We've been asked for a video-guided hydraulic grab for taking big seabed sediment samples. The customers are marine geology groups on research ships, and we'd build two a year. They want to see the bottom between the open shells, pick a spot, land and bite. It has to work at 6,000 m, cover at least 1.3 m² and bring up at least 0.4 m³. Rated load is 1,860 kg of sediment, with 45 kN at the cutting edge. Closing should take under a minute, with twenty open-and-shut cycles a dive. Empty, keep it under 2.3 t in air. For the deck and the frame, it must stay within 1.4 m wide, 2.0 m in the direction it opens (also while moving) and 2.8 m high when closed, cable end included.

It hangs on the ship's 18.2 mm armoured cable, which breaks at 175 kN. Size the lifting path for half of that. The cable's core comes out as a 10 mm tail with one fibre and 400 V DC, 0.6 A at most. On board we want 48 V and no more than 2.5 kW into the drive. Open shells must not fall shut on somebody if the power goes or a hose bursts. The ship's technicians will look after it on a wet deck with hand tools, and they must be able to change whatever needs regular changing without taking the top off.

Aim for 150,000 euros each, parts and labour. We're an ordinary plate and machine shop: cutting, forming, welding, turning, milling and painting. We have the usual outside suppliers for castings, forgings, mouldings, gears, springs, plating, electronics and subsea components.

**Design reasoning**

**What the brief comes down to**

- Depth: 6,000 m is about 600 bar on anything that holds air.
- Lifting: 2,010 kg of grab plus 1,860 kg of mud is 38 kN at rest. The lifting path is sized for 87.5 kN.
- Power: the cable gives 400 V × 0.6 A = 240 W, a tenth of what the drive may take.
- Cost: two a year cannot pay for patterns or moulds. That points to cut plate, standard bar and bought hydraulics.

**Getting the bite and keeping the view**

1. **Two shells, one cylinder each.** A single cylinder between the shells would balance their forces. But its eyes would be 1,538 mm apart closed, 1,614 mm in mid-swing and 1,234 mm open, so it would need 380 mm of stroke, and it would have no lever as it passed the hinges. It would also lie across the mud when closed and across the bay when open, and both shells could drift to one side. Two cylinders that use 222 mm each, pivoted on a central beam, leave room for cameras beside them.

2. **Cylinders push to close.** At 190 bar a 100/56 cylinder pushes 19 N/mm² × 7,854 mm² = 149 kN and pulls 102 kN. The best lever is 216 mm and the lip is 719 mm from the hinge, so the edge gets 149 × 216 / 719 = 45 kN. An 80 mm bore would give 29 kN.

3. **Shell size.** The shells are 960 mm wide inside, and the lips stand 1,402 mm apart when open: 1.35 m². Below the inner edges of the roofs each shell holds about 0.23 m² of section, so 2 × 0.23 × 0.96 = 0.44 m³. In mid-swing the heels of the rod lugs pass 908 mm from the middle, which the 2.0 m limit allows. The mud's centre lies outside the hinges, so its weight pushes the shells shut.

4. **Keeping the shells together.** A flow divider is simpler than a linkage across the view, but it drifts. So each rod eye is set on its thread until its piston bottoms with the lip in the middle. The divider's end-of-stroke relief lets the late shell catch up. The pistons are also the open stops. At their full 250 mm, or 75°, an open cheek would clear the panel's rim by only about 26 mm, where a hand needs 100. So a 28 mm spacer behind each piston stops the shells at 63°, which leaves about 112 mm.

**Power at 600 bar**

5. **Batteries on board.** One closing takes 3.49 l × 190 bar = 66 kJ. At 240 W that is over four and a half minutes. Four oil-compensated 12 V, 80 Ah lead-acid batteries give 48 V, and the cable trickle-charges them. They need no pressure housing, and cost decides for them over lithium.

6. **Oil-filled power pack.** A titanium housing for motor and pump, with the wall ratio that this depth needs, would be about 334 mm outside and 209 inside. Its tube alone would weigh some 110 kg. Filled with oil and compensated, the tank needs only a 5 mm stainless wall. A sprung bellows keeps the oil 0.16 to 0.32 bar over the sea, so a leak goes outward.

7. **Motor and pump.** 2.1 cm³ × 3,000 rpm is 6.3 l/min, which closes both shells in 33 s and opens them in 23 s. The pump needs 19 N/mm² × 2,100 mm³ / 2π = 6.4 N m, or about 7 N m with losses. The 2.5 kW motor gives 8 N m.

8. **Valves in the tank wall.** The valve block closes the tank, so the coils lie in oil and need no housing of their own. A double counterbalance valve holds the shells without power. A burst valve in each rod-side port holds an open shell if a hose or pipe fails.

9. **Titanium where there is air.** The electronics sit in two tubes, 160 mm outside and 100 inside. At the 104 mm seal seats the stress is 0.866 × 2 × 60 × 160² / (160² − 104²) = 180 MPa. Grade 2 titanium yields at 275 MPa. Stainless 316 at 205 would leave almost nothing.

**Carrying it all**

10. **Frame.** S355 plate, with a box beam 350 mm deep across the middle. The cylinders' sideways thrusts meet in it through diaphragms. Their vertical thrust, at most 2 × 88 kN with the shells shut, bends the two 20 mm webs to about 38 MPa. Forked legs support each hinge pin on both sides of its hub, which sets the 1,140 mm bay.

11. **Pins and bushes.** 60 mm stainless pins run in greased bronze hinge bushes. The cylinders' rear pins see 74.6 kN × 38.5 mm = 2.87 kN m, or 137 MPa against a yield of 205.

12. **A hood that lifts.** The hood carries the tower and hangs the bay on ten fitted bolts with 17 mm shanks: 87,500 / (10 × 227 mm²) = 39 MPa in shear. Shims take up welding error. Above it a link, a 12 t shackle and the cable socket swing both ways.

13. **What wears.** Lips, side lips and nine teeth are 450 HB wear steel. The teeth are four on one shell and five on the other, half a pitch aside. Zinc anodes protect the painted frame.

**Lines**

- Four DN8 hoses leave the bay through its notches, with slack at the cylinder pivots.
- The cable's tail hangs in a loop that bows 330 mm out from the middle, so that it can follow the suspension.
- Plugs differ in thread or key, so none fits another kind's socket.

**Making**

- Plates: laser cut, but the lifting link and the teeth by plasma. Large edges that a hand meets are ground 0.5 mm, small pieces tumbled. The roofs are bent on the brake.
- Hinge and pin bores: cut in line after welding, because welding pulls them out of line.
- Hood and belt: reamed together, so all ten shanks bear.
- Valve block: straight drillings from the sides, plugged or used as ports.
- Housings and caps: turned.
- Bought: cylinders, pump, motor, valves, batteries, cameras, lamps, connectors and suspension fittings.

**Assembly and service**

1. Weld, bore and paint. Fit cameras, lamps and anodes.
2. Hang the shells, choose the hinge shims, fit pins and keepers.
3. Fit the cylinders, set the rod eyes and dress the lips to meet.
4. Slide in the batteries. They pass 8 mm under the belt, so later only a side panel comes off, which hangs on hooks while its bolts are out.
5. Build the pack on its block and the electronics on their caps. Lower the shelf with the pack, then fit the housings.
6. Connect, fill, bleed and cycle, with a test cable in place of the ship's: without 400 V the pump stays off.
7. Hang the panels, bolt on the hood, plug in the tail through a hand hole, pin the suspension and proof-load.

**Check against the brief**

- 6,000 m: to be tested. The housings' tubes have a factor of 1.5 on yield, which is modest, so each needs a pressure test. Their caps, pierced by up to eight socket holes, have to be worked out first.
- Area and volume: met, 1.35 m² where 1.3 is asked, and about 0.44 m³ where 0.4 is.
- 45 kN at the edge: missed. It is 149 × 155 / 719 = 32 kN wide open, 45 at the best point and 41 closed, before friction. Without the spacers behind the pistons it would start at 22. A 125 mm bore would bring both ends past 45, but would load the shells half as much again and bring the rear pins to 137 × 1.56 = 214 MPa, past yield. So we ask the buyer: will this bite do?
- Rated load 1,860 kg and lifting at 87.5 kN: to be tested. Bolts (39 MPa) and link pin (80 MPa) are easy; the hood is estimated at 168 MPa.
- Closing under a minute: met, 33 s.
- Twenty cycles: met. 56 s × 2.5 kW = 39 Wh each, 0.8 kWh of a nominal 3.8.
- Mass: met, 2,010 kg against 2,300.
- Envelope: met, 1.20 m wide (limit 1.4), 1.82 m in mid-swing (2.0), 2.48 m high (2.8).
- Ship's cable: met. The socket suits 18.2 mm. Its supply: not shown. The charger gives 200 W, so it must be at least 83% efficient to stay within the cable's 240 W. That belongs in its order, and has to be measured.
- 48 V: met. 2.5 kW: to be tested, since 2.0 kW of oil power leaves only 20% for all losses. The inverter is set to cap its input there, by slowing the pump. It may slow it to 4 / 6.3 = 63% of full speed, the least that the flow divider takes, and closing then lasts 33 / 0.63 = 52 s.
- Shells hold without power or after a burst: to be tested. Against a slow leak: missed. It won't trip a burst valve, so whoever reaches in needs a steel prop between the lips. Open lips hang 431 mm below the hinges, so if the pump starts the prop must take 149 × 155 / 431 = 54 kN, plus the shells' weight. In the middle of a lip that is too much for the 12 mm skin behind it: 54 kN × 150 mm, even spread over all 960 mm, is 352 MPa, about its yield. Ends that bear next to the cheeks and can't slip have to be worked out.
- View of the bottom: to be tested in water.
- Regular changes with the top on: missed. The batteries come out under the belt, but each weighs 38 kg, too much to take out by hand. Each has two lifting eyes, sunk in its top to pass the belt, but a hoist reaches them only when the battery stands clear of the hood. So it needs a table to slide onto, and how that hooks to the bay without blocking the battery's way has to be worked out.
- 150,000 euros: not costed, which must be done before release. Plate weldments, lead-acid batteries and standard valves serve it.

Weak spots I accept: the shells are estimated at 204 MPa when the cylinders stall, against a yield of 345 in their thicker plates, so they need strain gauges on the first unit. One I don't: the closed grab has a round bottom and could roll over on deck, so safe work there is missed. Each must come with a cradle, and with lashings that hold the frame, since the lashing rings come off with the panels. How wide the cradle must stand on a rolling deck, and where the lashings grip, have to be worked out.

Next, as the model that follows has no cradle, prop or battery table:

1. Work out and draw these three; release waits for them all.
2. Get the buyer's answer, work out the housings' caps and cost the grab; release waits for these too.

design.py (build123d, millimetres) builds the pieces and their assembly, and ends with product, the parts list, where each made piece names the folder of its shop programs. Its other words: bodies: what moves as one, the first standing still; joins: how the copies of a body hold; joints: a tree, each at 0 in the pose drawn; holds_by: the pair that keeps a setting, or hand, or load; stops: copies that meet at the end of a range; loops: pins that close a linkage; springs: their two ends; cables: drawn only; order: each copy with the way it comes from, and how far; show: about six seconds of the product at work; stands: false if it is held, hung or bolted down; mounted: what a wall, door or bench holds; slack: loose by nature, but captive; digs: goes into the ground; carries: the load of its use; yearly: how many are made in a year; spec: the ratings, loads, sizes and flows of such a product; drives: what moves each axis; tools: tool points with their payload. Part 1 of 4:

FILE: design.py
"""Hydraulic video grab for 6,000 m. X runs along the hinges, Y is the way that the shells open, Z is up. Drawn closed."""

from math import acos, asin, atan2, cos, degrees, dist, pi, radians, sin, sqrt, tan

from build123d import *


# Threads and holes
PITCH = {3: 0.5, 4: 0.7, 5: 0.8, 6: 1, 8: 1.25, 10: 1.5, 12: 1.75}
CLEAR = {3: 3.4, 4: 4.5, 5: 5.5, 6: 6.6, 8: 9, 10: 11, 12: 13.5}
G38_D, G38_PITCH, STUD_L, PORT_TAP = 16.66, 1.337, 12, 14.5  # G 3/8, ISO 228
GAUGE_D, GAUGE_PITCH, GAUGE_STUD, GAUGE_TAP = 10, 1, 8, 10  # M10 x 1 ports of the test couplings
LEAD_IN = 1
EDGE_BREAK = 0.5  # comes off the cut edges that a hand meets, where a piece is too large to tumble
RUNNING = 0.2  # comes off each pin; a pressed bush takes back 0.08 of it
PRESS = 0.09  # goes on each bush
SPIGOT_PLAY = 0.08  # comes off each cap
REAM = 0.3
LOCK_T = 2  # wedge-lock washer
SLIP = 0.4  # round a boss in its cut hole, before welding

# Bay
BAY_W, BAY_D, BAY_Z = 1140, 660, 1080
EAVE_Z = 1483
FLOOR_T, SIDE_T, BELT_T, PANEL_T, BULKHEAD_T = 20, 12, 12, 10, 20
FLOOR_Z = BAY_Z + FLOOR_T
INNER_X = BAY_W / 2 - SIDE_T
WALL_Y = BAY_D / 2 - PANEL_T
NOTCH_W, NOTCH_Z = 248, 1295
SIDE_W, SIDE_H = 664, 400
VENT_W, VENT_H = 540, 20
SIDE_SLOT_W, SIDE_SLOT_H, SIDE_SLOT_PITCH, SIDE_SLOT_Z = 36, 80, 150, 1300
DRAIN_D, DRAIN_PITCH, DRAIN_Z = 32, 140, 1116
ANGLE_H, ANGLE_W, ANGLE_T = 70, 40, 8
LEDGE_Z = 1366
BAND_BOLT_X = [241 * k for k in range(-2, 3)]
BAND_BOLT_H = 36
FIT_THREAD, FIT_D, FIT_L, FIT_BOLT_L, FIT_LOCK_T, FIT_NUT_H = 16, 17, 32, 55, 3, 14.8
NUT_WAY_W, NUT_WAY_D = 40, 15  # the shelf goes down past their nuts
HOOK_X, HOOK_Z, HOOK_T, HOOK_H, HOOK_NOSE, HOOK_DROP, HOOK_PLAY = 360, 1333, 10, 18, 10, 8, 0.5  # an unbolted panel hangs in the belt
HOOK_WAY_W, HOOK_WAY_H, HOOK_CLIP = 24, 32, 6
HATCH_Z = LEDGE_Z - BAND_BOLT_H - 18  # the batteries slide out under the belt
RIM_H, RIM_T = 35, 8
RING_X, RING_Z = 482, 1255
SHELF_Z, SHELF_T, SHELF_L, SHELF_W = 1400, 10, 860, 610
SHELF_BOLTS = [(x * (NOTCH_W + BULKHEAD_T) / 2, y) for x in (-1, 1) for y in (-122, 122)]
LEAD_HOLE_D, LEAD_Z = 40, 1345  # ways for the battery leads
FLOOD_D = 120

# Legs and cross beam
HINGE_Y, HINGE_Z, HINGE_D = 125, 730, 60
LEG_T, LEG_W, LEG_R = 25, 470, 75
LEG_H = BAY_Z - HINGE_Z
FLANGE_W, FLANGE_T, FLANGE_L = 25, 12, 340
LEG_GAP = 70
BOSS_D, BOSS_L = 100, LEG_T + FLANGE_W
GAP_X = BAY_W / 2 - BOSS_L - LEG_GAP / 2
BEAM_X = GAP_X - LEG_GAP / 2 - BOSS_L
BEAM_Y, BEAM_T, BEAM_H = 60, 20, 350  # depth of the box
SOLE_UP = 12
TIE_H = 225
PIVOT_Y, PIVOT_Z, PIN_D = 175, 940, 60
EYE_D, EYE_W, EYE_GAP = 100, 50, 52
LUG_T, LUG_X, LUG_HORN, LUG_SEAT = 25, 64, 10, (110, 265)

# Pins and keepers after DIN 15058
PIN_NOSE, PIN_EDGE, SLOT_PLAY = 20, 2, 0.5
HINGE_PIN_L = BAY_W / 2 - BEAM_X
HINGE_KEEPER_L, HINGE_KEEPER_W, HINGE_KEEPER_T, HINGE_FLAT = 330, 40, 10, 21
HINGE_KEEPER_BOLTS = [(x, HINGE_FLAT + HINGE_KEEPER_W / 2) for x in (-45, 45)]
KEEPER_T, KEEPER_FLAT, KEEPER_W = 8, 23, 80
KEEPER_BOLTS = [(-22, 34.5), (22, 34.5)]
KEEPER_TAP = 14
BOSS_PIN_L, ROD_PIN_L = EYE_GAP + 2 * BOSS_L, EYE_GAP + 2 * LUG_T
GREASE_D, GREASE_TAP, GREASE_CROSS_D = 9, 8, 5

# Hood and tower
HOOD_T, HOOD_R, HOOD_SLOPE, DECK_Z = 10, 25, 56, 1773
HOOD_H = 285
HOOD_SHIM_T, HOOD_SHIM_L, HOOD_SHIM_H = 3, 1010, 60  # picked from 1 to 6 thick to suit the weldments
HOOD_W, HOOD_Y = BAY_D + 2 * HOOD_SHIM_T, WALL_Y + HOOD_SHIM_T
DECK_X = BAY_W / 2 - HOOD_H / tan(radians(HOOD_SLOPE))
SHOULDER_X, SHOULDER_Z, SHOULDER_D, SHOULDER_WALL, COLLAR_D, COLLAR_T = 327, 1708, 101.6, 6.35, 130, 10
TOWER_T, TOWER_Y, TOWER_BASE, TOWER_TOP, TOWER_H, TOWER_HUMP = 25, 74, 716, 428, 267, 70
LINK_Z = 1997
SPACER_D, SPACER_X, SPACER_L, SPACER_EDGE = 40, 97, 164, 2
GUSSET_T, GUSSET_L, GUSSET_X, GUSSET_TALL, GUSSET_SHORT, GUSSET_LAND = 15, 253, 195, 190, 115, 10
HANDLE_D, HANDLE_L, HANDLE_H, HANDLE_R, HANDLE_UP = 20, 330, 58, 35, 165
HAND_HOLE_D, HAND_HOLE_Y = 130, 210  # to the plugs, and to the tank's coupling and valve
HAND_HOLES = [(k * GUSSET_X / 2, k * HAND_HOLE_Y) for k in (1, -1)]
DECK_VENT_D, DECK_VENTS = 50, [(k * x, 0) for x in (224, 312) for k in (1, -1)]  # between the tower plates, for trapped air and battery gas
GLAND_AT, GLAND_D, TAIL_D = (-GUSSET_X / 2, HAND_HOLE_Y), 32, 10  # the tail's plug passes the gland's hole
TAIL_BOW, TAIL_R, TAIL_KNEES = 330, 130, (2100, 1900)  # behind the tower the tail hangs in a slack loop, which follows the whole swing of link, shackle and socket

# Suspension
LINK_W, LINK_L, LINK_BUSH_D, LINK_EYE_D = 96, 206, 68, 37
LINK_SWING = degrees(acos((LINK_W + SPACER_D) / 2 / SPACER_X))
SHACKLE_PIN_D, SHACKLE_BAR, SHACKLE_EYE, SHACKLE_L = 35, 30, 72, 100  # 12 t shackle
SHACKLE_HOLE_D, BOLT_END_D, BOLT_END_L, LOCK_NUT_H = 36, 30, 44, 25.6
SPLIT_HOLE_D, SPLIT_AT = 8, 31  # a split pin behind each nut
SHACKLE_W, SHACKLE_Z = EYE_GAP + 2 * SHACKLE_BAR, LINK_Z + LINK_L
SOCKET_Z = SHACKLE_Z + SHACKLE_L
SOCKET_JAW, SOCKET_W, SOCKET_THROAT, SOCKET_H, ROPE_D = 38, 80, 62, 175, 18.2  # for the 18.2 mm ship's cable
FORK_CORNER = (SOCKET_W / 2, SHACKLE_L - SHACKLE_EYE / 2)
SHACKLE_SWING = 180 - degrees(atan2(*FORK_CORNER) + asin(LINK_W / 2 / dist((0, 0), FORK_CORNER)))

# Shells; places are given as (outward from the middle, height)
SHELL_W, CHEEK_T, SKIN_T = 1000, 20, 12
SHELL_IN = SHELL_W - 2 * CHEEK_T
LIP_W, LIP_T, LIP_TILT, LIP_GAP, BEVEL, BEVEL_H = 150, 20, 10, 0.25, 40, 8  # lips and cheeks are dressed to meet once the rod eyes are set
SKIN_R, SKIN_SWEEP = 1100, 35
CORNER_D, CORNER_WALL, CORNER_R, CORNER_FLOOD_D = 88.9, 16, 56, 30
ROOF_T, ROOF_TILT, ROOF_UP, ROOF_L, ROOF_FLANGE, ROOF_R = 12, 24, 20, 390, 90, 25  # roof over the mud
CHEEK_TOP = [(765, 490), (615, 560), (290, 650)]
CHEEK_R, SEAM_Z = 100, 690
SIDE_LIP_W, SIDE_LIP_T, SIDE_LIP_L, SIDE_LIP_Z = 90, 12, 580, 52
TOOTH_W, TOOTH_H, TOOTH_OUT, TOOTH_TIP, TOOTH_KNEE, TOOTH_PITCH = 50, 28, 70, 6, 35, 210
TOOTH_RELIEF = 3  # the tip dips under the other lip
LIP_Z = TOOTH_H * cos(radians(LIP_TILT)) - TOOTH_KNEE * sin(radians(LIP_TILT))
ROD_EYE = (40, 105)  # from the corner tube, along and above the roof
ROD_LUG_R, ROD_LUG_L, ROD_LUG_BACK, ROD_LUG_WAIST = 55, 130, 62, 62
LOOP_D, LOOP_L, LOOP_H, LOOP_R, LOOP_X, LOOP_AT = 14, 120, 55, 25, 320, 230
HUB_D, HUB_L, BUSH_D, BUSH_L, BUSH_FLANGE_D, BUSH_FLANGE_T = 130, 56, 75, 24, 100, 3.5
HINGE_SHIM_T = 3  # picked from 1 to 6 thick, to bring the cheeks in line with 1 mm of end play

# Cylinder 100/56 x 250, measured from the rear pin
BORE, ROD_D, FULL_STROKE = 100, 56, 250
PISTON_STOP_D, PISTON_STOP_L = 80, 28  # the spacer behind the piston keeps open cheeks a hand's room from the panels
STROKE = FULL_STROKE - PISTON_STOP_L
BARREL_D, BARREL_NECK, BARREL_BASE, PISTON_L = 130, 58, 80, 35
BORE_END = BARREL_BASE + PISTON_L + FULL_STROKE
HEAD_D, HEAD_FROM, HEAD_TO, NOSE_D, NOSE_FROM, NOSE_TO = 150, 295, 388, 90, 398, 405
PORT_OUT, BASE_PORT, HEAD_PORT = 77, 73, 377  # both ports lie beyond the piston's travel
BURST_L, OIL_WAY_D, GAUGE_TURN = 16, 8, 30
BASE_POCKET_D, BASE_POCKET_L, HEAD_GROOVE_D, HEAD_GROOVE_L = 50, 12, 80, 17  # lead the oil behind the bottomed piston
BLEED_D, BLEED_H, BLEED_AT = 40, 10, 366
ROD_NECK, ROD_THREAD, ROD_THREAD_L, ROD_NUT_T, ROD_SET = 64, 36, 29, 12, 3  # each eye is set so that its piston bottoms with the lip in the middle
PIPE_D, PIPE_WALL, PIPE_R, PIPE_AT, PIPE_RISE, PIPE_IN, PIPE_HELD = 12, 2, 30, 165, 55, 14, 28
ELBOW_H, BANJO_D, HOSE_END_L, HOSE_D, HOSE_ANGLE = 14, 26, 56, 15, 125  # DN8 hose
BAR = 190

# Batteries and anodes
BATTERY_L, BATTERY_W, BATTERY_H, BATTERY_X, BATTERY_Y = 390, 240, 190, 351, 168
BATTERY_FOOT_H, BATTERY_HEEL, BATTERY_TOE, POST_POCKET, POST_D = 20, 22, 28, 60, 30
SLING_X, SLING_POCKET, SLING_D = 160, (36, 50, 40), 12  # lifting eyes, sunk to pass the belt
POST_X, POST_Y = (BATTERY_L - POST_POCKET) / 2, (BATTERY_W - POST_POCKET) / 2
LEAD_Y, LEAD_D = BATTERY_Y + POST_Y, 11
TOE_HOLES = [(x, -(BATTERY_W + BATTERY_TOE) / 2) for x in (-110, 110)]
BATTERY_BOLTS = [(x * BATTERY_X + along, y * (BATTERY_Y - out)) for x in (1, -1) for y in (-1, 1) for along, out in TOE_HOLES]
STOP_PIN_D, STOP_HOLE_D, STOP_PIN_AT, GRIP_Z = 10, 10.2, (0, TOE_HOLES[0][1]), 130
STOP_PINS = [(x * BATTERY_X, y * (BATTERY_Y - STOP_PIN_AT[1])) for x in (1, -1) for y in (-1, 1)]
RAIL_T, RAIL_L, RAIL_R, RAIL_PITCH, RAIL_PLAY = 3, 340, 3, 240, 1
RAIL_BOLTS = [(x * BATTERY_X + k * RAIL_PITCH / 2, 0) for x in (1, -1) for k in (-1, 1)]
ANODE_X, ANODE_Y, ANODE_PITCH, ANODE_EAR = 270, 250, 184, 4
ANODE_BOLTS = [(x * ANODE_X + k * ANODE_PITCH / 2, y * ANODE_Y) for x in (1, -1) for y in (-1, 1) for k in (-1, 1)]

# Cameras and lamps in their cradles; a saddle is (bore, width, height from its back to the axis, thickness)
CAMERA_X, CAMERA_D, CAMERA_L, CAMERA_SADDLE, CAMERA_CRADLE_D = -285, 90, 250, (90, 128, 55, 25), 100
LAMP_X, LAMP_D, LAMP_L, LAMP_SADDLE, LAMP_CRADLE_D = 335, 60, 230, (60, 98, 40, 25), 80
SADDLE_SLIT, SADDLE_BOLT_IN = 2, 9
CRADLE_T, CRADLE_H, CRADLE_Z, CRADLE_PITCH, CRADLE_ROOM = 4, 240, 905, 130, 5
OPTIC_TOP, OPTIC_PLUG, OPTIC_SPOUT, OPTIC_LEAD_D = 1020, 25, 26, 8
CAMERA_Y, LAMP_Y = (BEAM_Y + CRADLE_T + saddle[2] for saddle in (CAMERA_SADDLE, LAMP_SADDLE))

# Loop clips for the optics' leads and the return pipes
CLIP_W, CLIP_WALL, CLIP_FOOT, CLIP_REACH, CLIP_Z = 15, 2.8, 2, 10, 1150
CLIP_BOLTS = [(y - OPTIC_LEAD_D / 2 - CLIP_REACH, CLIP_Z - FLOOR_Z) for y in (-LAMP_Y, CAMERA_Y)]


def saddle_bolts(saddle):
    return [k * (saddle[1] / 2 - SADDLE_BOLT_IN) for k in (-1, 1)]


WEB_BOLTS = [(x + out, CRADLE_Z + k * CRADLE_PITCH / 2 - BAY_Z + BEAM_H) for x, saddle in ((CAMERA_X, CAMERA_SADDLE), (LAMP_X, LAMP_SADDLE)) for k in (-1, 1) for out in saddle_bolts(saddle)]

# Power pack, within 680 x 250 x 230 without its bladder; its Z runs from the valve block's inner face into the tank
PACK_X, PACK_W, PACK_H, BLOCK_T = 270, 250, 230, 80
PACK_Z = SHELF_Z + PACK_H / 2
TANK_D, TANK_WALL, TANK_L, TANK_PLATE_T, TANK_MOUTH = 219, 5, 470, 16, 200
TANK_END = TANK_L + 2 * TANK_PLATE_T
TANK_RING, TANK_CORD, TANK_GROOVE_W, TANK_GROOVE_H = 210, 4, 5.4, 2.8
TANK_LAND_D, TANK_SKIM = 226, 0.3  # the seal's land is skimmed after welding
TANK_BOLTS = [(x * a, y * b) for a, b in ((112, 70), (80, 102)) for x in (-1, 1) for y in (-1, 1)]
PACK_FEET, PACK_TAP = (-50, 50), 18
GUARD_WALL, GUARD_L, GUARD_VENT_D, LID_T, LID_VENT_D = 3, 210, 24, 8, 40
GUARD_BOLTS = [(x * 88, y * 88) for x in (-1, 1) for y in (-1, 1)]
GUARD_ROD_L, GUARD_ROD_OUT = 400, 234  # wound right out, the rods take their nuts over the free spring; in use the spare length lies beside the tank
BELLOWS_D, BELLOWS_L, BELLOWS_FOLDS, BELLOWS_FOLD, BELLOWS_RIM, BELLOWS_WALL = 206, 78, 4, 20, 6, 2  # 78 long shut on deck, 118 open, 28 shut at 6,000 m; 27 ml a mm
NECK_AT, NECK_D, NECK_NUT_T = (0, 87), 16, 8  # at the top, where the air leaves
DISC_D, DISC_T = 212, 4
SPRING_D, SPRING_WIRE, SPRING_TURNS, SPRING_FREE = 195, 10, 2.5, 270  # 4.7 N/mm hold the oil 0.16 to 0.32 bar over the sea
SPRING_L = GUARD_L - BELLOWS_L - DISC_T
TANK_PORTS, TANK_PORT_D = [(-22, 99), (22, 99)], 5  # relief and bleed valve; coupling to top up
TANK_SPOT_D, TANK_SPOT_H = 22, 1  # spot faces in the cut edge for their seals
TANK_SEAT_Y = PACK_H / 2 - TANK_SPOT_H
VALVE_AT, PLATE_W, PLATE_H, VALVE_H, STACK_TAP = (0, -10), 32, 35, 40, 12
FACE_PORT_D, FACE_PORTS = 4.5, {"P": (0, 9), "T": (0, -9), "A": (7.7, 0), "B": (-7.7, 0)}  # mounting face ISO 4401-02, size 4: P, A, T and B run clockwise on the block
FACE_BOLTS = [(12, 11.25), (-12, 12), (-12, -12), (12, -11.25)]
CAVITY_THREAD, CAVITY_PITCH, CAVITY_TAP, CAVITY_SEAT_D, CAVITY_SEAT_ANGLE = 22.23, 1.814, 14, 23.9, 15  # the divider's cavity: SAE C10-4, 7/8-14 UNF
CAVITY_STEPS, CAVITY_LEAD, CAVITY_LEAD_ANGLE = [(20.5, 22.2), (19.05, 38.1), (17.47, 54), (15.87, 63.5)], 0.5, 30
CAVITY_PORTS, CAVITY_FOOT = (18.3, 34.1, 50), (15.3, 65)
DIVIDER_AT, INLET_AT, RETURN_X = (FACE_PORTS["B"][0], -50), (-66, 52), 70
LEVELS = {"P": 26, "T": 24, "A": 48, "B": CAVITY_PORTS[1]}  # depths of the galleries
GALLERY_D, THROAT_D, THROAT_L, THROAT_PAST, TAPPING_D, PLUG_D, PLUG_L = 10, 6, 18, 2, 8, 12, 10
SENSOR_AT = [(42, DIVIDER_AT[1]), (48, 66)]
PACK_SOCKETS = {"pack motor": (48, -74), "pack valves": (-82, -33), "pack sensors": (-48, -33)}
FILL_AT, FILL_D = [(-28, 88), (-28, -88)], 14  # to vent at the top, to fill and drain at the bottom
STAY_R, STAY_ANGLES, STAY_D, STAY_WALL, STAY_L, STAY_TAP = 84, (15, 165, 270), 22, 5, 288, 15
BELL_D, BELL_T, BELL_CUP_D, BELL_L, BELL_FLOOR, BELL_HOLE_D, BELL_HOLE_ANGLES = 190, 12, 118, 76, 14, 14, (90, 220, 320)
BELL_SEAT_L, BELL_BORE, BELL_FLUTE_D = 6, 62, 16
MOTOR_D, MOTOR_L, MOTOR_SPIGOT, MOTOR_PCD, MOTOR_SHAFT = 140, 170, 70, 126, 19
PUMP_SPIGOT, PUMP_SHAFT, PUMP_TURN, PUMP_PORT_X, PUMP_PORT_Z, PUMP_TAP = 25.4, 14, 45, 35, 44, 15
PUMP_HOLES_W, PUMP_HOLES_L, PUMP_HOLES_NEAR = 52.4, 71.9, 26.2  # size 1 gear pump, European four-hole flange: its shaft lies nearer to one pair of holes
PUMP_MIDDLE = PUMP_HOLES_NEAR - PUMP_HOLES_L / 2
PUMP_BOLTS = [(x * PUMP_HOLES_W / 2, PUMP_MIDDLE + y * PUMP_HOLES_L / 2) for x in (-1, 1) for y in (-1, 1)]
COUPLING_FROM, COUPLING_L, KEY_W = 16, 52, 4

# Pressure housings for 600 bar
HOUSING_X, HOUSING_Y, HOUSING_D, HOUSING_BORE, HOUSING_L, HOUSING_SEAT, HOUSING_SEAT_L = -460, 209, 160, 100, 380, 104, 25
HOUSING_SADDLE, HOUSING_SADDLE_X = (HOUSING_D, 194, 95, 30), (-370, -170)
HOUSING_Z = SHELF_Z + HOUSING_SADDLE[2]
CAP_T, SPIGOT_L, CAP_PCD, CAP_TAP = 28, 22, 132, 14
CAP_RING, CAP_CORD, CAP_GROOVE_D, CAP_GROOVE_W, CAP_GROOVE_Z = 98, 3.5, 98.2, 4.8, (-7, -15.5)
SIGNAL_D, FIBRE_D, POWER_D, SOCKET_TAP = 12, 16, 20, 15  # bulkhead threads, pitch 1.5
SIGNAL_R, POWER_R = 37, 33
CONNECTORS = {  # thread, length of the plug and angle between its two keys: no plug fits another kind's socket
    "Signal": (SIGNAL_D, 58, 90), "Link": (SIGNAL_D, 58, 135), "Fibre": (FIBRE_D, 64, 90), "Power": (POWER_D, 70, 90), "Plus": (POWER_D, 70, 120), "Minus": (POWER_D, 70, 150),
}
KINDS = {
    **dict.fromkeys(("sensors", "valves", "lamp 1", "lamp 2", "camera 1", "camera 2", "switch", "pack valves", "pack sensors"), "Signal"),
    "link": "Link", "motor link": "Link", "ship": "Fibre", "motor": "Power", "pack motor": "Power", "plus": "Plus", "minus": "Minus",
}
CHASSIS_L, CHASSIS_W, CHASSIS_T, CHASSIS_FOOT, CHASSIS_DROP = 295, 88, 5, 34, 13
CHASSIS_BOLTS, CHASSIS_POST_L, CHASSIS_TAP = [(-14, 12), (14, 12)], 35, 12
WIRE_HOLE_AT, WIRE_HOLE_D, WIRE_LIP, WIRE_BEAD = (156, 10), 10, 2, 0.7
SINK_L, SINK_PLAY, SINK_BOLTS, SINK_TAP, SINK_HEAD_D = 130, 0.4, [(-45, 0), (45, 0)], 13, 11.2  # the bore closes by 0.16 at depth
SINK_X = CHASSIS_L - SINK_L / 2
BOARD_L, BOARD_W, BOARD_T, BOARD_X, STANDOFF_H = 130, 82, 1.6, 85, 8
BOARD_HOLES = [(x * 60, y * 36) for x in (-1, 1) for y in (-1, 1)]
INVERTER_X, FUSE_X, CONTACTOR_X, CHARGER_X, CONVERTER_X = 225, 85, 128, 195, 262
SHORT_HOLES = [(0, -35), (0, 35)]
UNDER_X, UNDER_HOLES = 90, [(x * 55, y * 20) for x in (-1, 1) for y in (-1, 1)]
MODULE_BASE, EARTH_AT, EARTH_T, EARTH_L, EARTH_D = 3.5, (24, -27), 0.8, 16, 4.8
BOARD_PLUGS = {
    "supply": (-50, 22), "stop": (-58, 3), "data": (-50, -14), "valves": (52, 18), "sensors": (26, 31), "lamp 1": (34, -31), "lamp 2": (52, -20), "link": (10, -31), "camera 1": (-43, -32), "camera 2": (-29, -32),
}
SHELF_WAY = (10, 118, 124, 276)  # hoses and cables go down here: from and to in X, from and to in Y


def polar(centre, radius, angle):
    return centre[0] + radius * cos(radians(angle)), centre[1] + radius * sin(radians(angle))


def tangent(point, centre, radius, hand):
    """Where a line from the point touches the circle: anticlockwise of the point for hand 1."""
    return polar(centre, radius, degrees(atan2(point[1] - centre[1], point[0] - centre[0]) + hand * acos(radius / dist(point, centre))))


LIP_EDGE = (LIP_GAP + (LIP_T - BEVEL_H) * sin(radians(LIP_TILT)), LIP_Z)
LIP_HEEL = polar(LIP_EDGE, LIP_W, LIP_TILT)
SKIN_STEP = (LIP_T - SKIN_T) / 2
SKIN_CENTRE = polar(LIP_HEEL, SKIN_R + SKIN_STEP, 90 + LIP_TILT)
SKIN_END = LIP_TILT + SKIN_SWEEP - 90
CORNER = polar(SKIN_CENTRE, SKIN_R - SKIN_T / 2, SKIN_END + degrees(asin(CORNER_D / 2 / (SKIN_R - SKIN_T / 2))))
ROOF_FROM = sqrt((CORNER_D / 2) ** 2 - (ROOF_UP - ROOF_T) ** 2)
ROD_END = polar(polar(CORNER, ROD_EYE[0], 180 - ROOF_TILT), ROD_EYE[1], 90 - ROOF_TILT)
EXTENDED = dist((PIVOT_Y, PIVOT_Z), ROD_END)
RETRACTED = EXTENDED - STROKE
ROD_SHOULDER = RETRACTED - ROD_NECK - ROD_NUT_T - ROD_SET
CYLINDER_TILT = degrees(atan2(ROD_END[1] - PIVOT_Z, ROD_END[0] - PIVOT_Y))
CRANK, GROUND = dist((HINGE_Y, HINGE_Z), ROD_END), dist((HINGE_Y, HINGE_Z), (PIVOT_Y, PIVOT_Z))
SHUT, OPEN = (degrees(acos((CRANK**2 + GROUND**2 - length**2) / (2 * CRANK * GROUND))) for length in (EXTENDED, RETRACTED))
OPENING = SHUT - OPEN  # the piston bottoms at both ends: shut, and on its spacer 63 degrees open, 48 mm short of dead centre
SHUT_LEVER, OPEN_LEVER = (CRANK * GROUND * sin(radians(angle)) / length for angle, length in ((SHUT, EXTENDED), (OPEN, RETRACTED)))
PUSH, PULL = BAR / 10 * pi * BORE**2 / 4, BAR / 10 * pi * (BORE**2 - ROD_D**2) / 4  # 149 and 102 kN; the push gives 41 to 45 kN at the lip in the second half of the bite
LEG_FOOT = tangent((LEG_W / 2, LEG_H), (HINGE_Y, 0), LEG_R, -1)
LEG_LEAN = degrees(atan2(LEG_W / 2 - LEG_FOOT[0], LEG_H - LEG_FOOT[1]))
STAYS = [polar((0, 0), STAY_R, angle) for angle in STAY_ANGLES]
MOTOR_BOLTS = [polar((0, 0), MOTOR_PCD / 2, 90 * k) for k in range(4)]
CAP_BOLTS = [polar((0, 0), CAP_PCD / 2, 60 * k) for k in range(6)]
JACK_HOLES = [polar((0, 0), CAP_PCD / 2, angle) for angle in (30, 210)]
SIGNAL_SOCKETS = {name: polar((0, 0), SIGNAL_R, 22.5 + 45 * k) for k, name in enumerate(("sensors", "ship", "link", "lamp 1", "lamp 2", "camera 1", "camera 2", "valves"))}
POWER_SOCKETS = {name: polar((0, 0), POWER_R, angle) for name, angle in (("plus", 15), ("motor", 90), ("minus", 165), ("motor link", 235), ("switch", 305))}

UP = (Align.CENTER, Align.CENTER, Align.MIN)
DOWN = (Align.CENTER, Align.CENTER, Align.MAX)
STANDING = (Align.CENTER, Align.MIN)


def drill(d, depth):
    """A blind hole with its point, down from the current places."""
    Cylinder(d / 2, depth, align=DOWN, mode=Mode.SUBTRACT)
    with Locations((0, 0, -depth)):
        Cone(0, d / 2, 0.3 * d, align=DOWN, mode=Mode.SUBTRACT)


def tap(d, depth):
    """A blind tapped hole, drilled three pitches deeper than its thread."""
    Cylinder(d / 2, depth, align=DOWN, mode=Mode.SUBTRACT)
    drill(round(d - PITCH[d], 1), depth + 3 * PITCH[d])


def mirrored(half):
    """A whole outline from its right half."""
    return [*half, *[(-x, y) for x, y in reversed(half)]]


def rims(part, radius):
    return part.edges().filter_by(GeomType.CIRCLE).filter_by(lambda edge: abs(edge.radius - radius) < 0.001)


def face_edges(plate, *holes):
    """The edges of a flat piece's two faces, but for the rims of the holes of these diameters."""
    edges = ShapeList(edge for face in plate.faces().filter_by(Plane.XY) for edge in face.edges())
    return edges.filter_by(lambda edge: not any(edge in rims(plate, d / 2) for d in holes))


def hexagon(across, height, start=0):
    with BuildSketch(Plane.XY.offset(start), mode=Mode.PRIVATE) as outline:
        RegularPolygon(across / 2, 6, major_radius=False)
    extrude(outline.sketch, amount=height)


def steps(*rounds):
    """Cylinders on the Z axis, each (diameter, from, to)."""
    for d, start, end in rounds:
        with Locations((0, 0, start)):
            Cylinder(d / 2, end - start, align=UP)


def turned(profile):
    """A round piece from its half section, (radius, z)."""
    with BuildPart() as piece:
        with BuildSketch(Plane.XZ):
            Polygon(*profile, align=None)
        revolve(axis=Axis.Z)
    return piece.part


def sleeve(outside, bore, length, edge=LEAD_IN):
    with BuildPart() as piece:
        Cylinder(outside / 2, length, align=UP)
        if bore:
            Hole(bore / 2)
        if edge:
            chamfer(piece.edges().filter_by(GeomType.CIRCLE), edge)
    return piece.part


def folded(line, thickness, radius, width):
    """A bent strip: its middle line lies in XZ, its width along Y."""
    with BuildPart() as piece:
        with BuildSketch(Plane.XZ):
            with BuildLine():
                FilletPolyline(*line, radius=radius + thickness / 2)
            trace(line_width=thickness)
        extrude(amount=width / 2, both=True)
    return piece.part


def bent_rod(line, d, radius, wall=0):
    with BuildPart() as piece:
        with BuildLine() as path:
            FilletPolyline(*line, radius=radius)
        with BuildSketch(Plane(line[0], z_dir=Vector(line[1]) - Vector(line[0]))):
            Circle(d / 2)
            if wall:
                Circle(d / 2 - wall, mode=Mode.SUBTRACT)
        sweep(path=path.line)
    return piece.part


# Frame: one weldment, MAG fillets, bores cut in line afterwards


def make_floor():
    with BuildPart() as floor:
        with BuildSketch():
            Rectangle(2 * INNER_X, 2 * WALL_Y)
            with Locations((0, -WALL_Y), (0, WALL_Y)):
                RectangleRounded(NOTCH_W, 2 * (WALL_Y - BEAM_Y - 15), 15, mode=Mode.SUBTRACT)
            Circle(DRAIN_D / 2, mode=Mode.SUBTRACT)  # vents the beam
        extrude(amount=FLOOR_T)
        chamfer(face_edges(floor, DRAIN_D), EDGE_BREAK)
        with Locations(*BATTERY_BOLTS, *RAIL_BOLTS, *ANODE_BOLTS):
            Hole(10 / 2)
        chamfer(rims(floor, 10 / 2).group_by(Axis.Z)[0], EDGE_BREAK)
        with Locations(*STOP_PINS):
            Hole(STOP_HOLE_D / 2)
    return floor.part


def make_side_plate():
    with BuildPart() as plate:
        with BuildSketch():
            Rectangle(SIDE_W, SIDE_H, align=STANDING)
            with Locations((0, SIDE_H)):
                RectangleRounded(VENT_W, 2 * VENT_H, 10, mode=Mode.SUBTRACT)
            with Locations((0, SIDE_SLOT_Z - BAY_Z)), GridLocations(SIDE_SLOT_PITCH, 0, 3, 1):
                RectangleRounded(SIDE_SLOT_W, SIDE_SLOT_H, 10, mode=Mode.SUBTRACT)
            with Locations((0, DRAIN_Z - BAY_Z)), GridLocations(DRAIN_PITCH, 0, 4, 1):
                Circle(DRAIN_D / 2, mode=Mode.SUBTRACT)
        extrude(amount=SIDE_T)
        chamfer(face_edges(plate), EDGE_BREAK)
    return plate.part


BELT_BOLTS, BELT_FITS = ([(x, z - NOTCH_Z) for x in BAND_BOLT_X] for z in (LEDGE_Z - BAND_BOLT_H, EAVE_Z + BAND_BOLT_H))


def make_belt():
    """Hood and bay panel are bolted to its outside; its holes are drilled from theirs, and the hood's are reamed together with them."""
    knee, top = BAY_Z + SIDE_H - NOTCH_Z, EAVE_Z + ANGLE_H - NOTCH_Z
    post, hatch = NOTCH_W / 2 + BULKHEAD_T, HATCH_Z - NOTCH_Z
    with BuildPart() as belt:
        with BuildSketch():
            Polygon(*mirrored([(post, 0), (post, hatch), (INNER_X, hatch), (INNER_X, knee), (INNER_X - (top - knee) / tan(radians(HOOD_SLOPE)), top)]), align=None)
            with Locations((0, HOOK_Z - HOOK_PLAY - NOTCH_Z)), GridLocations(2 * HOOK_X, 0, 2, 1):
                RectangleRounded(HOOK_WAY_W, HOOK_WAY_H, 2, align=STANDING, mode=Mode.SUBTRACT)
        extrude(amount=BELT_T)
        chamfer(face_edges(belt), EDGE_BREAK)
        with Locations(*BELT_BOLTS):
            Hole(12 / 2)
        with Locations(*BELT_FITS):
            Hole(FIT_D / 2)
    return belt.part


BULKHEAD_H = SHELF_Z - SHELF_T - FLOOR_Z
SHELF_TAP = 20


def make_bulkhead():
    step = NOTCH_Z - FLOOR_Z
    with BuildPart() as bulkhead:
        with BuildSketch():
            Polygon(*mirrored([(WALL_Y, 0), (WALL_Y, step), (WALL_Y - BELT_T, step), (WALL_Y - BELT_T, BULKHEAD_H)]), align=None)
            with Locations((0, BULKHEAD_H / 2)):
                Circle(FLOOD_D / 2, mode=Mode.SUBTRACT)
            with Locations((0, LEAD_Z - FLOOR_Z)), GridLocations(2 * LEAD_Y, 0, 2, 1):
                Circle(LEAD_HOLE_D / 2, mode=Mode.SUBTRACT)
        extrude(amount=BULKHEAD_T)
        chamfer(face_edges(bulkhead), EDGE_BREAK)
        with Locations(*CLIP_BOLTS):
            Hole(6 / 2)
        with Locations(*[Location((y, BULKHEAD_H, BULKHEAD_T / 2), (-90, 0, 0)) for _, y in SHELF_BOLTS[:2]]):
            tap(10, SHELF_TAP)
    return bulkhead.part


def make_partition():
    """Closes the two notches from each other."""
    with BuildPart() as partition:
        with BuildSketch():
            Rectangle(NOTCH_W, NOTCH_Z + 30 - FLOOR_Z, align=STANDING)
            Circle(DRAIN_D, mode=Mode.SUBTRACT)
        extrude(amount=BELT_T)
    return partition.part


def leg(bolts):
    with BuildPart() as plate:
        with BuildSketch():
            Polygon(*mirrored([(HINGE_Y, -LEG_R), LEG_FOOT, (LEG_W / 2, LEG_H)]), align=None)
            with GridLocations(2 * HINGE_Y, 0, 2, 1):
                Circle(LEG_R)
                Circle((BOSS_D + SLIP) / 2, mode=Mode.SUBTRACT)
        extrude(amount=LEG_T)
        chamfer(face_edges(plate), EDGE_BREAK)
        if bolts:
            with Locations(*bolts):
                Hole(12 / 2)
    return plate.part


def make_outer_leg():
    return leg(HINGE_KEEPER_BOLTS)


def make_inner_leg():
    return leg([])


def make_leg_flange():
    with BuildPart() as flange:
        Box(FLANGE_T, FLANGE_L, FLANGE_W, align=(Align.MAX, Align.MIN, Align.MIN))
    return flange.part


def make_leg_boss():
    return sleeve(BOSS_D, HINGE_D, BOSS_L)


def make_leg_tie():
    with BuildPart() as tie:
        with BuildSketch():
            Rectangle(LEG_GAP + 2 * FLANGE_W, TIE_H, align=STANDING)
        extrude(amount=BEAM_T)
    return tie.part


def make_beam_web():
    with BuildPart() as web:
        with BuildSketch():
            Rectangle(2 * BEAM_X, BEAM_H, align=STANDING)
        extrude(amount=BEAM_T)
        with Locations(*WEB_BOLTS):
            Hole(8 / 2)
    return web.part


def make_beam_sole():
    with BuildPart() as sole:
        with BuildSketch():
            Rectangle(2 * BEAM_X, 2 * (BEAM_Y - BEAM_T))
            with GridLocations(BEAM_X / 2, 0, 3, 1):  # flood holes
                Circle(DRAIN_D / 2, mode=Mode.SUBTRACT)
        extrude(amount=BEAM_T)
    return sole.part


def make_diaphragm():
    """Carries the cylinders' thrust from lug to lug through the beam"""
    height = BEAM_H - SOLE_UP - BEAM_T
    with BuildPart() as diaphragm:
        with BuildSketch():
            Rectangle(2 * (BEAM_Y - BEAM_T), height, align=STANDING)
            with Locations((0, height)):
                Circle(DRAIN_D / 2, mode=Mode.SUBTRACT)
        extrude(amount=LUG_T)
    return diaphragm.part


def make_cylinder_lug():
    root, horn = BEAM_Y - PIVOT_Y, BOSS_D / 2 + LUG_HORN
    with BuildPart() as lug:
        with BuildSketch():
            Polygon((0, 0), polar((0, 0), horn, LUG_SEAT[0]), (root, BAY_Z - 15 - PIVOT_Z), (root, BAY_Z - BEAM_H + 15 - PIVOT_Z), polar((0, 0), horn, LUG_SEAT[1]), align=None)
            Circle(BOSS_D / 2, mode=Mode.SUBTRACT)
        extrude(amount=LUG_T)
    return lug.part


def make_pin_boss():
    with BuildPart() as boss:
        add(sleeve(BOSS_D, PIN_D, BOSS_L))
        with Locations(*[(x, y, BOSS_L) for x, y in KEEPER_BOLTS]):
            tap(8, KEEPER_TAP)
    return boss.part


# Bay panels


def make_bay_panel():
    with BuildPart() as panel:
        with BuildSketch():
            Rectangle(2 * INNER_X - 2, LEDGE_Z - BAY_Z, align=STANDING)
            RectangleRounded(NOTCH_W, 2 * (NOTCH_Z - BAY_Z), 6, mode=Mode.SUBTRACT)
            with Locations(*[(x, LEDGE_Z - BAND_BOLT_H - BAY_Z) for x in BAND_BOLT_X]):
                Circle(CLEAR[12] / 2, mode=Mode.SUBTRACT)
            with Locations((0, RING_Z - BAY_Z)), GridLocations(2 * RING_X, 0, 2, 1):
                Circle(CLEAR[12] / 2, mode=Mode.SUBTRACT)
        extrude(amount=PANEL_T)
        chamfer(face_edges(panel, CLEAR[12]), EDGE_BREAK)
    return panel.part


def make_panel_hook():
    """Its X runs inward from the panel; its nose drops behind the belt, and its root is cut back for the weld."""
    throat = BELT_T + 3 * HOOK_PLAY
    reach = throat + HOOK_NOSE
    with BuildPart() as hook:
        with BuildSketch():
            Polygon((0, HOOK_CLIP), (HOOK_CLIP, HOOK_CLIP), (HOOK_CLIP, 0), (throat, 0), (throat + HOOK_NOSE / 3, -HOOK_DROP), (reach, -HOOK_DROP), (reach, HOOK_H), (0, HOOK_H), align=None)
        extrude(amount=HOOK_T)
    return hook.part


ANGLE_L = 2 * INNER_X - 2
ANGLE_SECTION = [(0, 0), (ANGLE_W, 0), (ANGLE_W, ANGLE_T), (ANGLE_T, ANGLE_T), (ANGLE_T, ANGLE_H), (0, ANGLE_H)]


def angle_bar(slope, hole):
    with BuildPart() as bar:
        with BuildSketch(Plane.YZ):
            Polygon(*ANGLE_SECTION, align=None)
        extrude(amount=ANGLE_L / 2, both=True)
        with BuildSketch(Plane.XZ):
            Polygon(*mirrored([(ANGLE_L / 2, 0), (ANGLE_L / 2 - ANGLE_H * tan(radians(90 - slope)), ANGLE_H)]), align=None)
        extrude(amount=ANGLE_W, both=True, mode=Mode.INTERSECT)
        ends = bar.faces().sort_by(Axis.X)
        chamfer(ends[0].edges() + ends[-1].edges(), EDGE_BREAK)
        with Locations(Plane.XZ), Locations(*[(x, BAND_BOLT_H) for x in BAND_BOLT_X]):
            Hole(hole / 2)
    return bar.part


def make_panel_angle():
    return angle_bar(90, CLEAR[12])


RIM_L = (ANGLE_L - NOTCH_W) / 2


def make_panel_rim():
    with BuildPart() as rim:
        Box(RIM_L, RIM_H, RIM_T, align=(Align.CENTER, Align.MIN, Align.MIN))
    return rim.part


# Hood and tower: one weldment


def make_hood_angle():
    return angle_bar(HOOD_SLOPE, FIT_D)


def hood_corners(inward):
    """The eave and the shoulder of the roof's section, so far under its outside; heights count from the deck's underside."""
    eave = polar((BAY_W / 2, HOOD_T - HOOD_H), inward, 270 - HOOD_SLOPE)
    return [eave, (DECK_X - inward * tan(radians(HOOD_SLOPE / 2)), HOOD_T - inward)]


DECK_HOLES = [(GLAND_AT, GLAND_D + SLIP), *[(at, HAND_HOLE_D) for at in HAND_HOLES], *[(at, DECK_VENT_D) for at in DECK_VENTS]]
HOOD_FITS = [(x, BAND_BOLT_H) for x in BAND_BOLT_X]


def make_hood_roof():
    with BuildPart() as roof:
        add(folded(mirrored(hood_corners(HOOD_T / 2)), HOOD_T, HOOD_R, HOOD_W))
        for at, d in DECK_HOLES:
            with Locations(at):
                Hole(d / 2)
        sides = [edge for face in roof.faces().filter_by(Plane.XZ) for edge in face.edges()]
        eaves = roof.edges().filter_by(Axis.Y).sort_by(Axis.Z)[:4]
        chamfer([*sides, *eaves, *rims(roof, HAND_HOLE_D / 2), *rims(roof, DECK_VENT_D / 2)], EDGE_BREAK)
    return roof.part


def make_hood_wall():
    top = DECK_Z - HOOD_T - EAVE_Z
    shoulder = hood_corners(HOOD_T)[1][0]
    with BuildPart() as wall:
        with BuildSketch() as outline:
            Polygon(*mirrored([(shoulder + top / tan(radians(HOOD_SLOPE)), 0), (shoulder, top)]), align=None)
            fillet(outline.vertices().group_by(Axis.Y)[-1], HOOD_R)
            with Locations((0, SHOULDER_Z - EAVE_Z)), GridLocations(2 * SHOULDER_X, 0, 2, 1):
                Circle(SHOULDER_D / 2 - SHOULDER_WALL, mode=Mode.SUBTRACT)
        extrude(amount=PANEL_T)
        chamfer(face_edges(wall, SHOULDER_D - 2 * SHOULDER_WALL), EDGE_BREAK)
        with Locations(*HOOD_FITS):
            Hole(FIT_D / 2)
    return wall.part


def make_hood_shim():
    """It slides up between belt and hood."""
    with BuildPart() as shim:
        with BuildSketch():
            Rectangle(HOOD_SHIM_L, HOOD_SHIM_H, align=STANDING)
            with Locations(*[(x, HOOD_SHIM_H) for x in BAND_BOLT_X]):
                SlotCenterToCenter(2 * (HOOD_SHIM_H - BAND_BOLT_H), FIT_D + 1, rotation=90, mode=Mode.SUBTRACT)
        extrude(amount=HOOD_SHIM_T)
    return shim.part


def make_shoulder_tube():
    return sleeve(SHOULDER_D, SHOULDER_D - 2 * SHOULDER_WALL, 2 * HOOD_Y, 0)


def make_collar():
    return sleeve(COLLAR_D, SHOULDER_D - 2 * SHOULDER_WALL, COLLAR_T, 0)


def make_tower_plate():
    with BuildPart() as plate:
        with BuildSketch() as outline:
            Polygon(*mirrored([(TOWER_BASE / 2, 0), (TOWER_TOP / 2, TOWER_H)]), align=None)
            fillet(outline.vertices().group_by(Axis.Y)[-1], 20)
            with Locations((0, LINK_Z - DECK_Z)):
                Circle(TOWER_HUMP)
                Circle((BOSS_D + SLIP) / 2, mode=Mode.SUBTRACT)
                with GridLocations(2 * SPACER_X, 0, 2, 1):
                    Circle((SPACER_D + SLIP) / 2, mode=Mode.SUBTRACT)
        extrude(amount=TOWER_T)
        chamfer(face_edges(plate, BOSS_D + SLIP, SPACER_D + SLIP), EDGE_BREAK)
    return plate.part


def make_tower_spacer():
    return sleeve(SPACER_D, 0, SPACER_L, SPACER_EDGE)


def gusset(height):
    clip = 2 * GUSSET_LAND
    with BuildPart() as plate:
        with BuildSketch():
            Polygon((clip, 0), (GUSSET_L, 0), (GUSSET_L, GUSSET_LAND), (GUSSET_LAND, height), (0, height), (0, clip), align=None)
        extrude(amount=GUSSET_T)
    return plate.part


def make_tall_gusset():
    return gusset(GUSSET_TALL)


def make_short_gusset():
    return gusset(GUSSET_SHORT)


def bow(length, height):
    return [(0, -length / 2, 0), (0, -length / 2, height), (0, length / 2, height), (0, length / 2, 0)]


def make_handle():
    return bent_rod(bow(HANDLE_L, HANDLE_H), HANDLE_D, HANDLE_R)


# Suspension


def make_lifting_link():
    with BuildPart() as link:
        with BuildSketch():
            with Locations((0, LINK_L / 2)):
                SlotCenterToCenter(LINK_L, LINK_W, rotation=90)
            Circle(LINK_BUSH_D / 2, mode=Mode.SUBTRACT)
            with Locations((0, LINK_L)):
                Circle(LINK_EYE_D / 2, mode=Mode.SUBTRACT)
        extrude(amount=EYE_W)
        chamfer(face_edges(link, LINK_BUSH_D, LINK_EYE_D), EDGE_BREAK)
        chamfer([*rims(link, LINK_BUSH_D / 2).group_by(Axis.Z)[-1], *rims(link, LINK_EYE_D / 2).group_by(Axis.Z)[-1]], LEAD_IN)
    return link.part


def make_link_bush():
    """The tower's bosses keep it in its bore."""
    return sleeve(LINK_BUSH_D + PRESS, PIN_D, EYE_W)


def make_shackle():
    leg_y = (EYE_GAP + SHACKLE_BAR) / 2
    with BuildPart() as shackle:
        with BuildLine(Plane.YZ) as path:
            Line((-leg_y, 0), (-leg_y, SHACKLE_L))
            RadiusArc((-leg_y, SHACKLE_L), (leg_y, SHACKLE_L), leg_y)
            Line((leg_y, SHACKLE_L), (leg_y, 0))
        with BuildSketch(), Locations((0, -leg_y)):
            Circle(SHACKLE_BAR / 2 - 1)
        sweep(path=path.line)
        with Locations(Plane.XZ):
            steps(*[(SHACKLE_EYE, y - SHACKLE_BAR / 2, y + SHACKLE_BAR / 2) for y in (-leg_y, leg_y)])
        fillet(rims(shackle, SHACKLE_EYE / 2).group_by(Axis.Y)[0] + rims(shackle, SHACKLE_EYE / 2).group_by(Axis.Y)[-1], 0.5)
        with Locations(Plane.XZ):
            Hole(SHACKLE_HOLE_D / 2)
        with Locations(Plane.YZ), Locations((0, SHACKLE_L)):
            Cylinder(SHACKLE_EYE / 2, SOCKET_JAW - 2)
            Hole(SHACKLE_HOLE_D / 2)
    return shackle.part


def safety_shank(grip):
    """Plain where it bears, with a threaded end that is drilled for the split pin."""
    with BuildPart() as shank:
        steps((SHACKLE_PIN_D, -grip, 0), (BOLT_END_D, -grip - BOLT_END_L, -grip))
        chamfer(shank.edges().group_by(Axis.Z)[0], 2)
        with Locations(Location((0, 0, -grip - SPLIT_AT), (0, 90, 0))):
            Hole(SPLIT_HOLE_D / 2)
    return shank.part


def make_shackle_pin():
    with BuildPart() as pin:
        steps((44, 0, 16))
        chamfer(pin.edges().group_by(Axis.Z)[-1], 2)
        add(safety_shank(SHACKLE_W))
        with Locations(Location((0, 0, 7), (0, 90, 0))):  # for the spike that holds it
            Hole(4)
    return pin.part


TAIL_Y, TAIL_Z = 62, SOCKET_THROAT + 35


def make_cable_socket():
    with BuildPart() as socket:
        with BuildSketch(Plane.YZ):
            Circle(SHACKLE_EYE / 2)
            Rectangle(SHACKLE_EYE - 12, SOCKET_THROAT, align=STANDING)
            Circle(SHACKLE_HOLE_D / 2, mode=Mode.SUBTRACT)
        extrude(amount=SOCKET_W / 2, both=True)
        Box(SOCKET_JAW, 2 * SHACKLE_EYE, 2 * SOCKET_THROAT, mode=Mode.SUBTRACT)
        with Locations((0, 0, SOCKET_THROAT)):
            Cone(51, 24, SOCKET_H - SOCKET_THROAT, align=UP)
        with Locations(Location((0, 0, TAIL_Z), (-90, 0, 0))):  # gland of the cable's core
            steps((26, 0, TAIL_Y))
    return socket.part


def make_socket_bolt():
    with BuildPart() as bolt:
        hexagon(50, 20)
        add(safety_shank(SOCKET_W))
    return bolt.part


def make_lock_nut():
    return nut(BOLT_END_D, 46, LOCK_NUT_H)


SPLIT_D, SPLIT_LEGS, SPLIT_EYE_W, SPLIT_EYE_H, SPLIT_OPEN = 7.4, (54, 50), 14.7, 16, 60  # ISO 1234, 8 x 50
SPLIT_SEAT = 2  # driven home, its eye and its bends begin so far inside the hole


def make_split_pin():
    """Half-round wire, drawn with its legs opened; its eye stands on z = 0."""
    gap, turn, straight = 0.01 * SPLIT_D, radians(SPLIT_OPEN), BOLT_END_D - 2 * SPLIT_SEAT
    r, h = (SPLIT_EYE_W - SPLIT_D) / 2 + gap, SPLIT_EYE_H - SPLIT_EYE_W / 2
    foot_r = (h**2 + gap**2 - r**2) / (2 * (r - gap))
    x, z = (foot_r + gap) * r / (foot_r + r), foot_r * h / (foot_r + r)
    with BuildPart() as split_pin:
        for side, length in zip((1, -1), SPLIT_LEGS):
            with BuildSketch() as section:
                Circle(SPLIT_D / 2)
                with Locations((side * (gap - SPLIT_D), 0)):
                    Rectangle(2 * SPLIT_D, 2 * SPLIT_D, mode=Mode.SUBTRACT)
            bent = (side * (gap + SPLIT_D * (1 - cos(turn))), -straight - SPLIT_D * sin(turn))
            with BuildLine(Plane.XZ) as leg_line:
                Line((side * gap, 0), (side * gap, -straight))
                TangentArc((side * gap, -straight), bent, tangent=(0, -1))
                Line(bent, polar(bent, length - straight - SPLIT_D * turn, side * SPLIT_OPEN - 90))
            sweep(section.sketch, path=leg_line.line)
        with BuildLine(Plane.XZ) as eye_line:
            foot = TangentArc((-gap, 0), (-x, z), tangent=(0, 1))
            crown = TangentArc((-x, z), (x, z), tangent=foot % 1)
            TangentArc((x, z), (gap, 0), tangent=crown % 1)
        sweep(section.sketch, path=eye_line.line)
    return split_pin.part

# Shells: two weldments that differ only in their teeth


def make_shell_skin():
    with BuildPart() as skin:
        with BuildSketch(Plane.YZ):
            Rectangle(SHELL_IN, SKIN_T, align=STANDING)
        revolve(axis=Axis((0, 0, SKIN_R), (0, -1, 0)), revolution_arc=SKIN_SWEEP)
    return skin.part


def blade(width, length, thickness, double=False):
    """A wear strip with its cutting edge along Y."""
    run = BEVEL_H / tan(radians(BEVEL))
    underside = [(0, BEVEL_H), (run, 0)] if double else [(0, 0)]
    with BuildPart() as strip:
        with BuildSketch(Plane.XZ):
            Polygon(*underside, (width, 0), (width, thickness), (run, thickness), (0, thickness - BEVEL_H), align=None)
        extrude(amount=length / 2, both=True)
        chamfer(face_edges(strip).filter_by_position(Axis.X, 2 * run, width), EDGE_BREAK)  # heel and ends
    return strip.part


def make_lip():
    return blade(LIP_W, SHELL_IN, LIP_T, double=True)


def make_side_lip():
    return blade(SIDE_LIP_W, SIDE_LIP_L, SIDE_LIP_T)


def make_tooth():
    with BuildPart() as tooth:
        with BuildSketch():
            Polygon((0, 0), (-TOOTH_OUT, -TOOTH_RELIEF), (-TOOTH_OUT, -TOOTH_RELIEF - TOOTH_TIP), (TOOTH_KNEE, -TOOTH_H), (LIP_W - TOOTH_KNEE, -TOOTH_H), (LIP_W - 10, -10), (LIP_W - 10, 0), align=None)
        extrude(amount=TOOTH_W)
    return tooth.part


def make_cheek():
    hinge, heel_r = (HINGE_Y, HINGE_Z), SKIN_R + SKIN_STEP
    end = polar(SKIN_CENTRE, heel_r, SKIN_END - 4)
    seam = (LIP_GAP, SEAM_Z)
    low, high = tangent(end, CORNER, CORNER_R, 1), tangent(CHEEK_TOP[0], CORNER, CORNER_R, -1)
    front, back = tangent(CHEEK_TOP[-1], hinge, CHEEK_R, 1), tangent(seam, hinge, CHEEK_R, -1)
    with BuildPart() as cheek:
        with BuildSketch(Plane.XY.shift_origin((-HINGE_Y, -HINGE_Z))):
            with BuildLine():
                Polyline(back, seam, (LIP_GAP, LIP_Z), LIP_HEEL)
                RadiusArc(LIP_HEEL, end, -heel_r)
                Line(end, low)
                RadiusArc(low, high, -CORNER_R)
                Polyline(high, *CHEEK_TOP, front)
                RadiusArc(front, back, -CHEEK_R)
            make_face()
            with Locations(hinge):
                Circle((HUB_D + SLIP) / 2, mode=Mode.SUBTRACT)
            with Locations(CORNER):  # floods the corner tube
                Circle(CORNER_FLOOD_D / 2, mode=Mode.SUBTRACT)
        extrude(amount=CHEEK_T)
        chamfer(face_edges(cheek, HUB_D + SLIP), EDGE_BREAK)
    return cheek.part


def make_corner_tube():
    return sleeve(CORNER_D, CORNER_D - 2 * CORNER_WALL, SHELL_IN, 0)


ROOF_LINE = [(ROOF_FROM, ROOF_T / 2), (ROOF_L, ROOF_T / 2), (ROOF_L, ROOF_T - ROOF_FLANGE)]


def make_shell_roof():
    return folded(ROOF_LINE, ROOF_T, ROOF_R, SHELL_IN)


def make_rod_lug():
    x, y = ROD_EYE
    heel = (-ROD_LUG_BACK, 0)
    with BuildPart() as lug:
        with BuildSketch(Plane.XY.shift_origin((-x, -y))):
            Polygon(heel, (0, 0), (0, ROOF_UP), (ROD_LUG_L, ROOF_UP), (ROD_LUG_L, ROOF_UP + 8), (x + ROD_LUG_R, ROD_LUG_WAIST), (x + ROD_LUG_R, y), tangent(heel, ROD_EYE, ROD_LUG_R, -1), align=None)
            Circle(CORNER_D / 2, mode=Mode.SUBTRACT)
            with Locations(ROD_EYE):
                Circle(ROD_LUG_R)
                Circle(PIN_D / 2, mode=Mode.SUBTRACT)
        extrude(amount=LUG_T)
        chamfer(rims(lug, PIN_D / 2).group_by(Axis.Z)[-1], LEAD_IN)
        with Locations(*KEEPER_BOLTS):
            Hole(8 / 2)
    return lug.part


def make_shell_loop():
    return bent_rod(bow(LOOP_L, LOOP_H), LOOP_D, LOOP_R)


def make_hub():
    return sleeve(HUB_D, BUSH_D, HUB_L)


def make_hinge_shim():
    return sleeve(BUSH_FLANGE_D, HINGE_D + SLIP, HINGE_SHIM_T, 0)


def make_hinge_bush():
    """Its collar lies between hub and shim, and keeps it in its bore."""
    with BuildPart() as bush:
        steps((BUSH_FLANGE_D, 0, BUSH_FLANGE_T), (BUSH_D + PRESS, -BUSH_L, 0))
        Hole(HINGE_D / 2)
        chamfer(bush.edges().group_by(Axis.Z)[0] + rims(bush, HINGE_D / 2).group_by(Axis.Z)[-1], LEAD_IN)
    return bush.part


# Pins


def pin(d, length, flat, keeper, greased_at):
    """It stands on Z; the keeper's slot begins where the fork ends."""
    with BuildPart() as piece:
        add(sleeve(d - RUNNING, 0, length + PIN_NOSE, PIN_EDGE))
        with Locations((0, flat, length)):
            Box(d, d, keeper + SLOT_PLAY, align=(Align.CENTER, Align.MIN, Align.MIN), mode=Mode.SUBTRACT)
        with Locations((0, 0, length + PIN_NOSE)):
            drill(GREASE_D, length + PIN_NOSE - greased_at + GREASE_CROSS_D)
            Cylinder(10 / 2, GREASE_TAP, align=DOWN, mode=Mode.SUBTRACT)
        with Locations(Location((0, d / 2, greased_at), (-90, 0, 0))):
            drill(GREASE_CROSS_D, d / 2)
    return piece.part


def make_hinge_pin():
    return pin(HINGE_D, HINGE_PIN_L, HINGE_FLAT, HINGE_KEEPER_T, HINGE_PIN_L / 2)


def make_boss_pin():
    return pin(PIN_D, BOSS_PIN_L, KEEPER_FLAT, KEEPER_T, BOSS_PIN_L / 2)


def make_rod_pin():
    return pin(PIN_D, ROD_PIN_L, KEEPER_FLAT, KEEPER_T, ROD_PIN_L / 2)


def make_hinge_keeper():
    with BuildPart() as keeper:
        with BuildSketch():
            with Locations((0, HINGE_FLAT)):
                RectangleRounded(HINGE_KEEPER_L, HINGE_KEEPER_W, 5, align=STANDING)
            with Locations(*HINGE_KEEPER_BOLTS):
                Circle(CLEAR[12] / 2, mode=Mode.SUBTRACT)
        extrude(amount=HINGE_KEEPER_T)
        chamfer(face_edges(keeper, CLEAR[12]), EDGE_BREAK)
    return keeper.part


def make_keeper():
    with BuildPart() as keeper:
        with BuildSketch():
            with Locations((0, KEEPER_FLAT)):
                Rectangle(KEEPER_W, BOSS_D, align=STANDING)
            Circle(BOSS_D / 2 + 1, mode=Mode.INTERSECT)
            with Locations(*KEEPER_BOLTS):
                Circle(CLEAR[8] / 2, mode=Mode.SUBTRACT)
        extrude(amount=KEEPER_T)
    return keeper.part


# Cylinder, bought: it lies along X, with its pins and ports along Z

ALONG_X = Location((0, 0, 0), (0, 90, 0))
PIPE_LEG = Pos(PIPE_AT, 0, PORT_OUT + ELBOW_H) * Rot(0, 0, HOSE_ANGLE)
PIPE_PAD = PIPE_LEG * Pos(PIPE_HELD, 0, -PIPE_D / 2 - CLIP_WALL) * Rot(0, 0, 90)
PIPE_SCREW, PAD_TAP = PIPE_PAD * Pos(PIPE_D / 2 + CLIP_REACH, 0, 0), 13


def eye(neck):
    with BuildPart() as piece:
        with BuildSketch():
            Circle(EYE_D / 2)
            with Locations((neck / 2, 0)):
                Rectangle(abs(neck), 0.8 * EYE_D)
            Circle(PIN_D / 2, mode=Mode.SUBTRACT)
        extrude(amount=EYE_W / 2, both=True)
        chamfer(rims(piece, PIN_D / 2), LEAD_IN)
    return piece.part


BURST_TAP = PORT_TAP + BURST_L + 1


def gauge_point(at):
    """Just under the port."""
    return Pos(at, 0, 0) * Rot(GAUGE_TURN, 0, 0) * Pos(0, 0, PORT_OUT)


def ports(at, tapped, floor):
    """A port and a gauge point, each on a boss and drilled down to the radius of the floor."""
    for mouth_place, boss, d, depth, way in ((Pos(at, 0, PORT_OUT), 30, G38_D, tapped, OIL_WAY_D), (gauge_point(at), 20, GAUGE_D, GAUGE_TAP, OIL_WAY_D / 2)):
        with Locations(mouth_place):
            Cylinder(boss / 2, PORT_OUT - BORE / 2 + 10, align=DOWN)
            Cylinder(d / 2, depth, align=DOWN, mode=Mode.SUBTRACT)
            Cylinder(way / 2, PORT_OUT - floor, align=DOWN, mode=Mode.SUBTRACT)
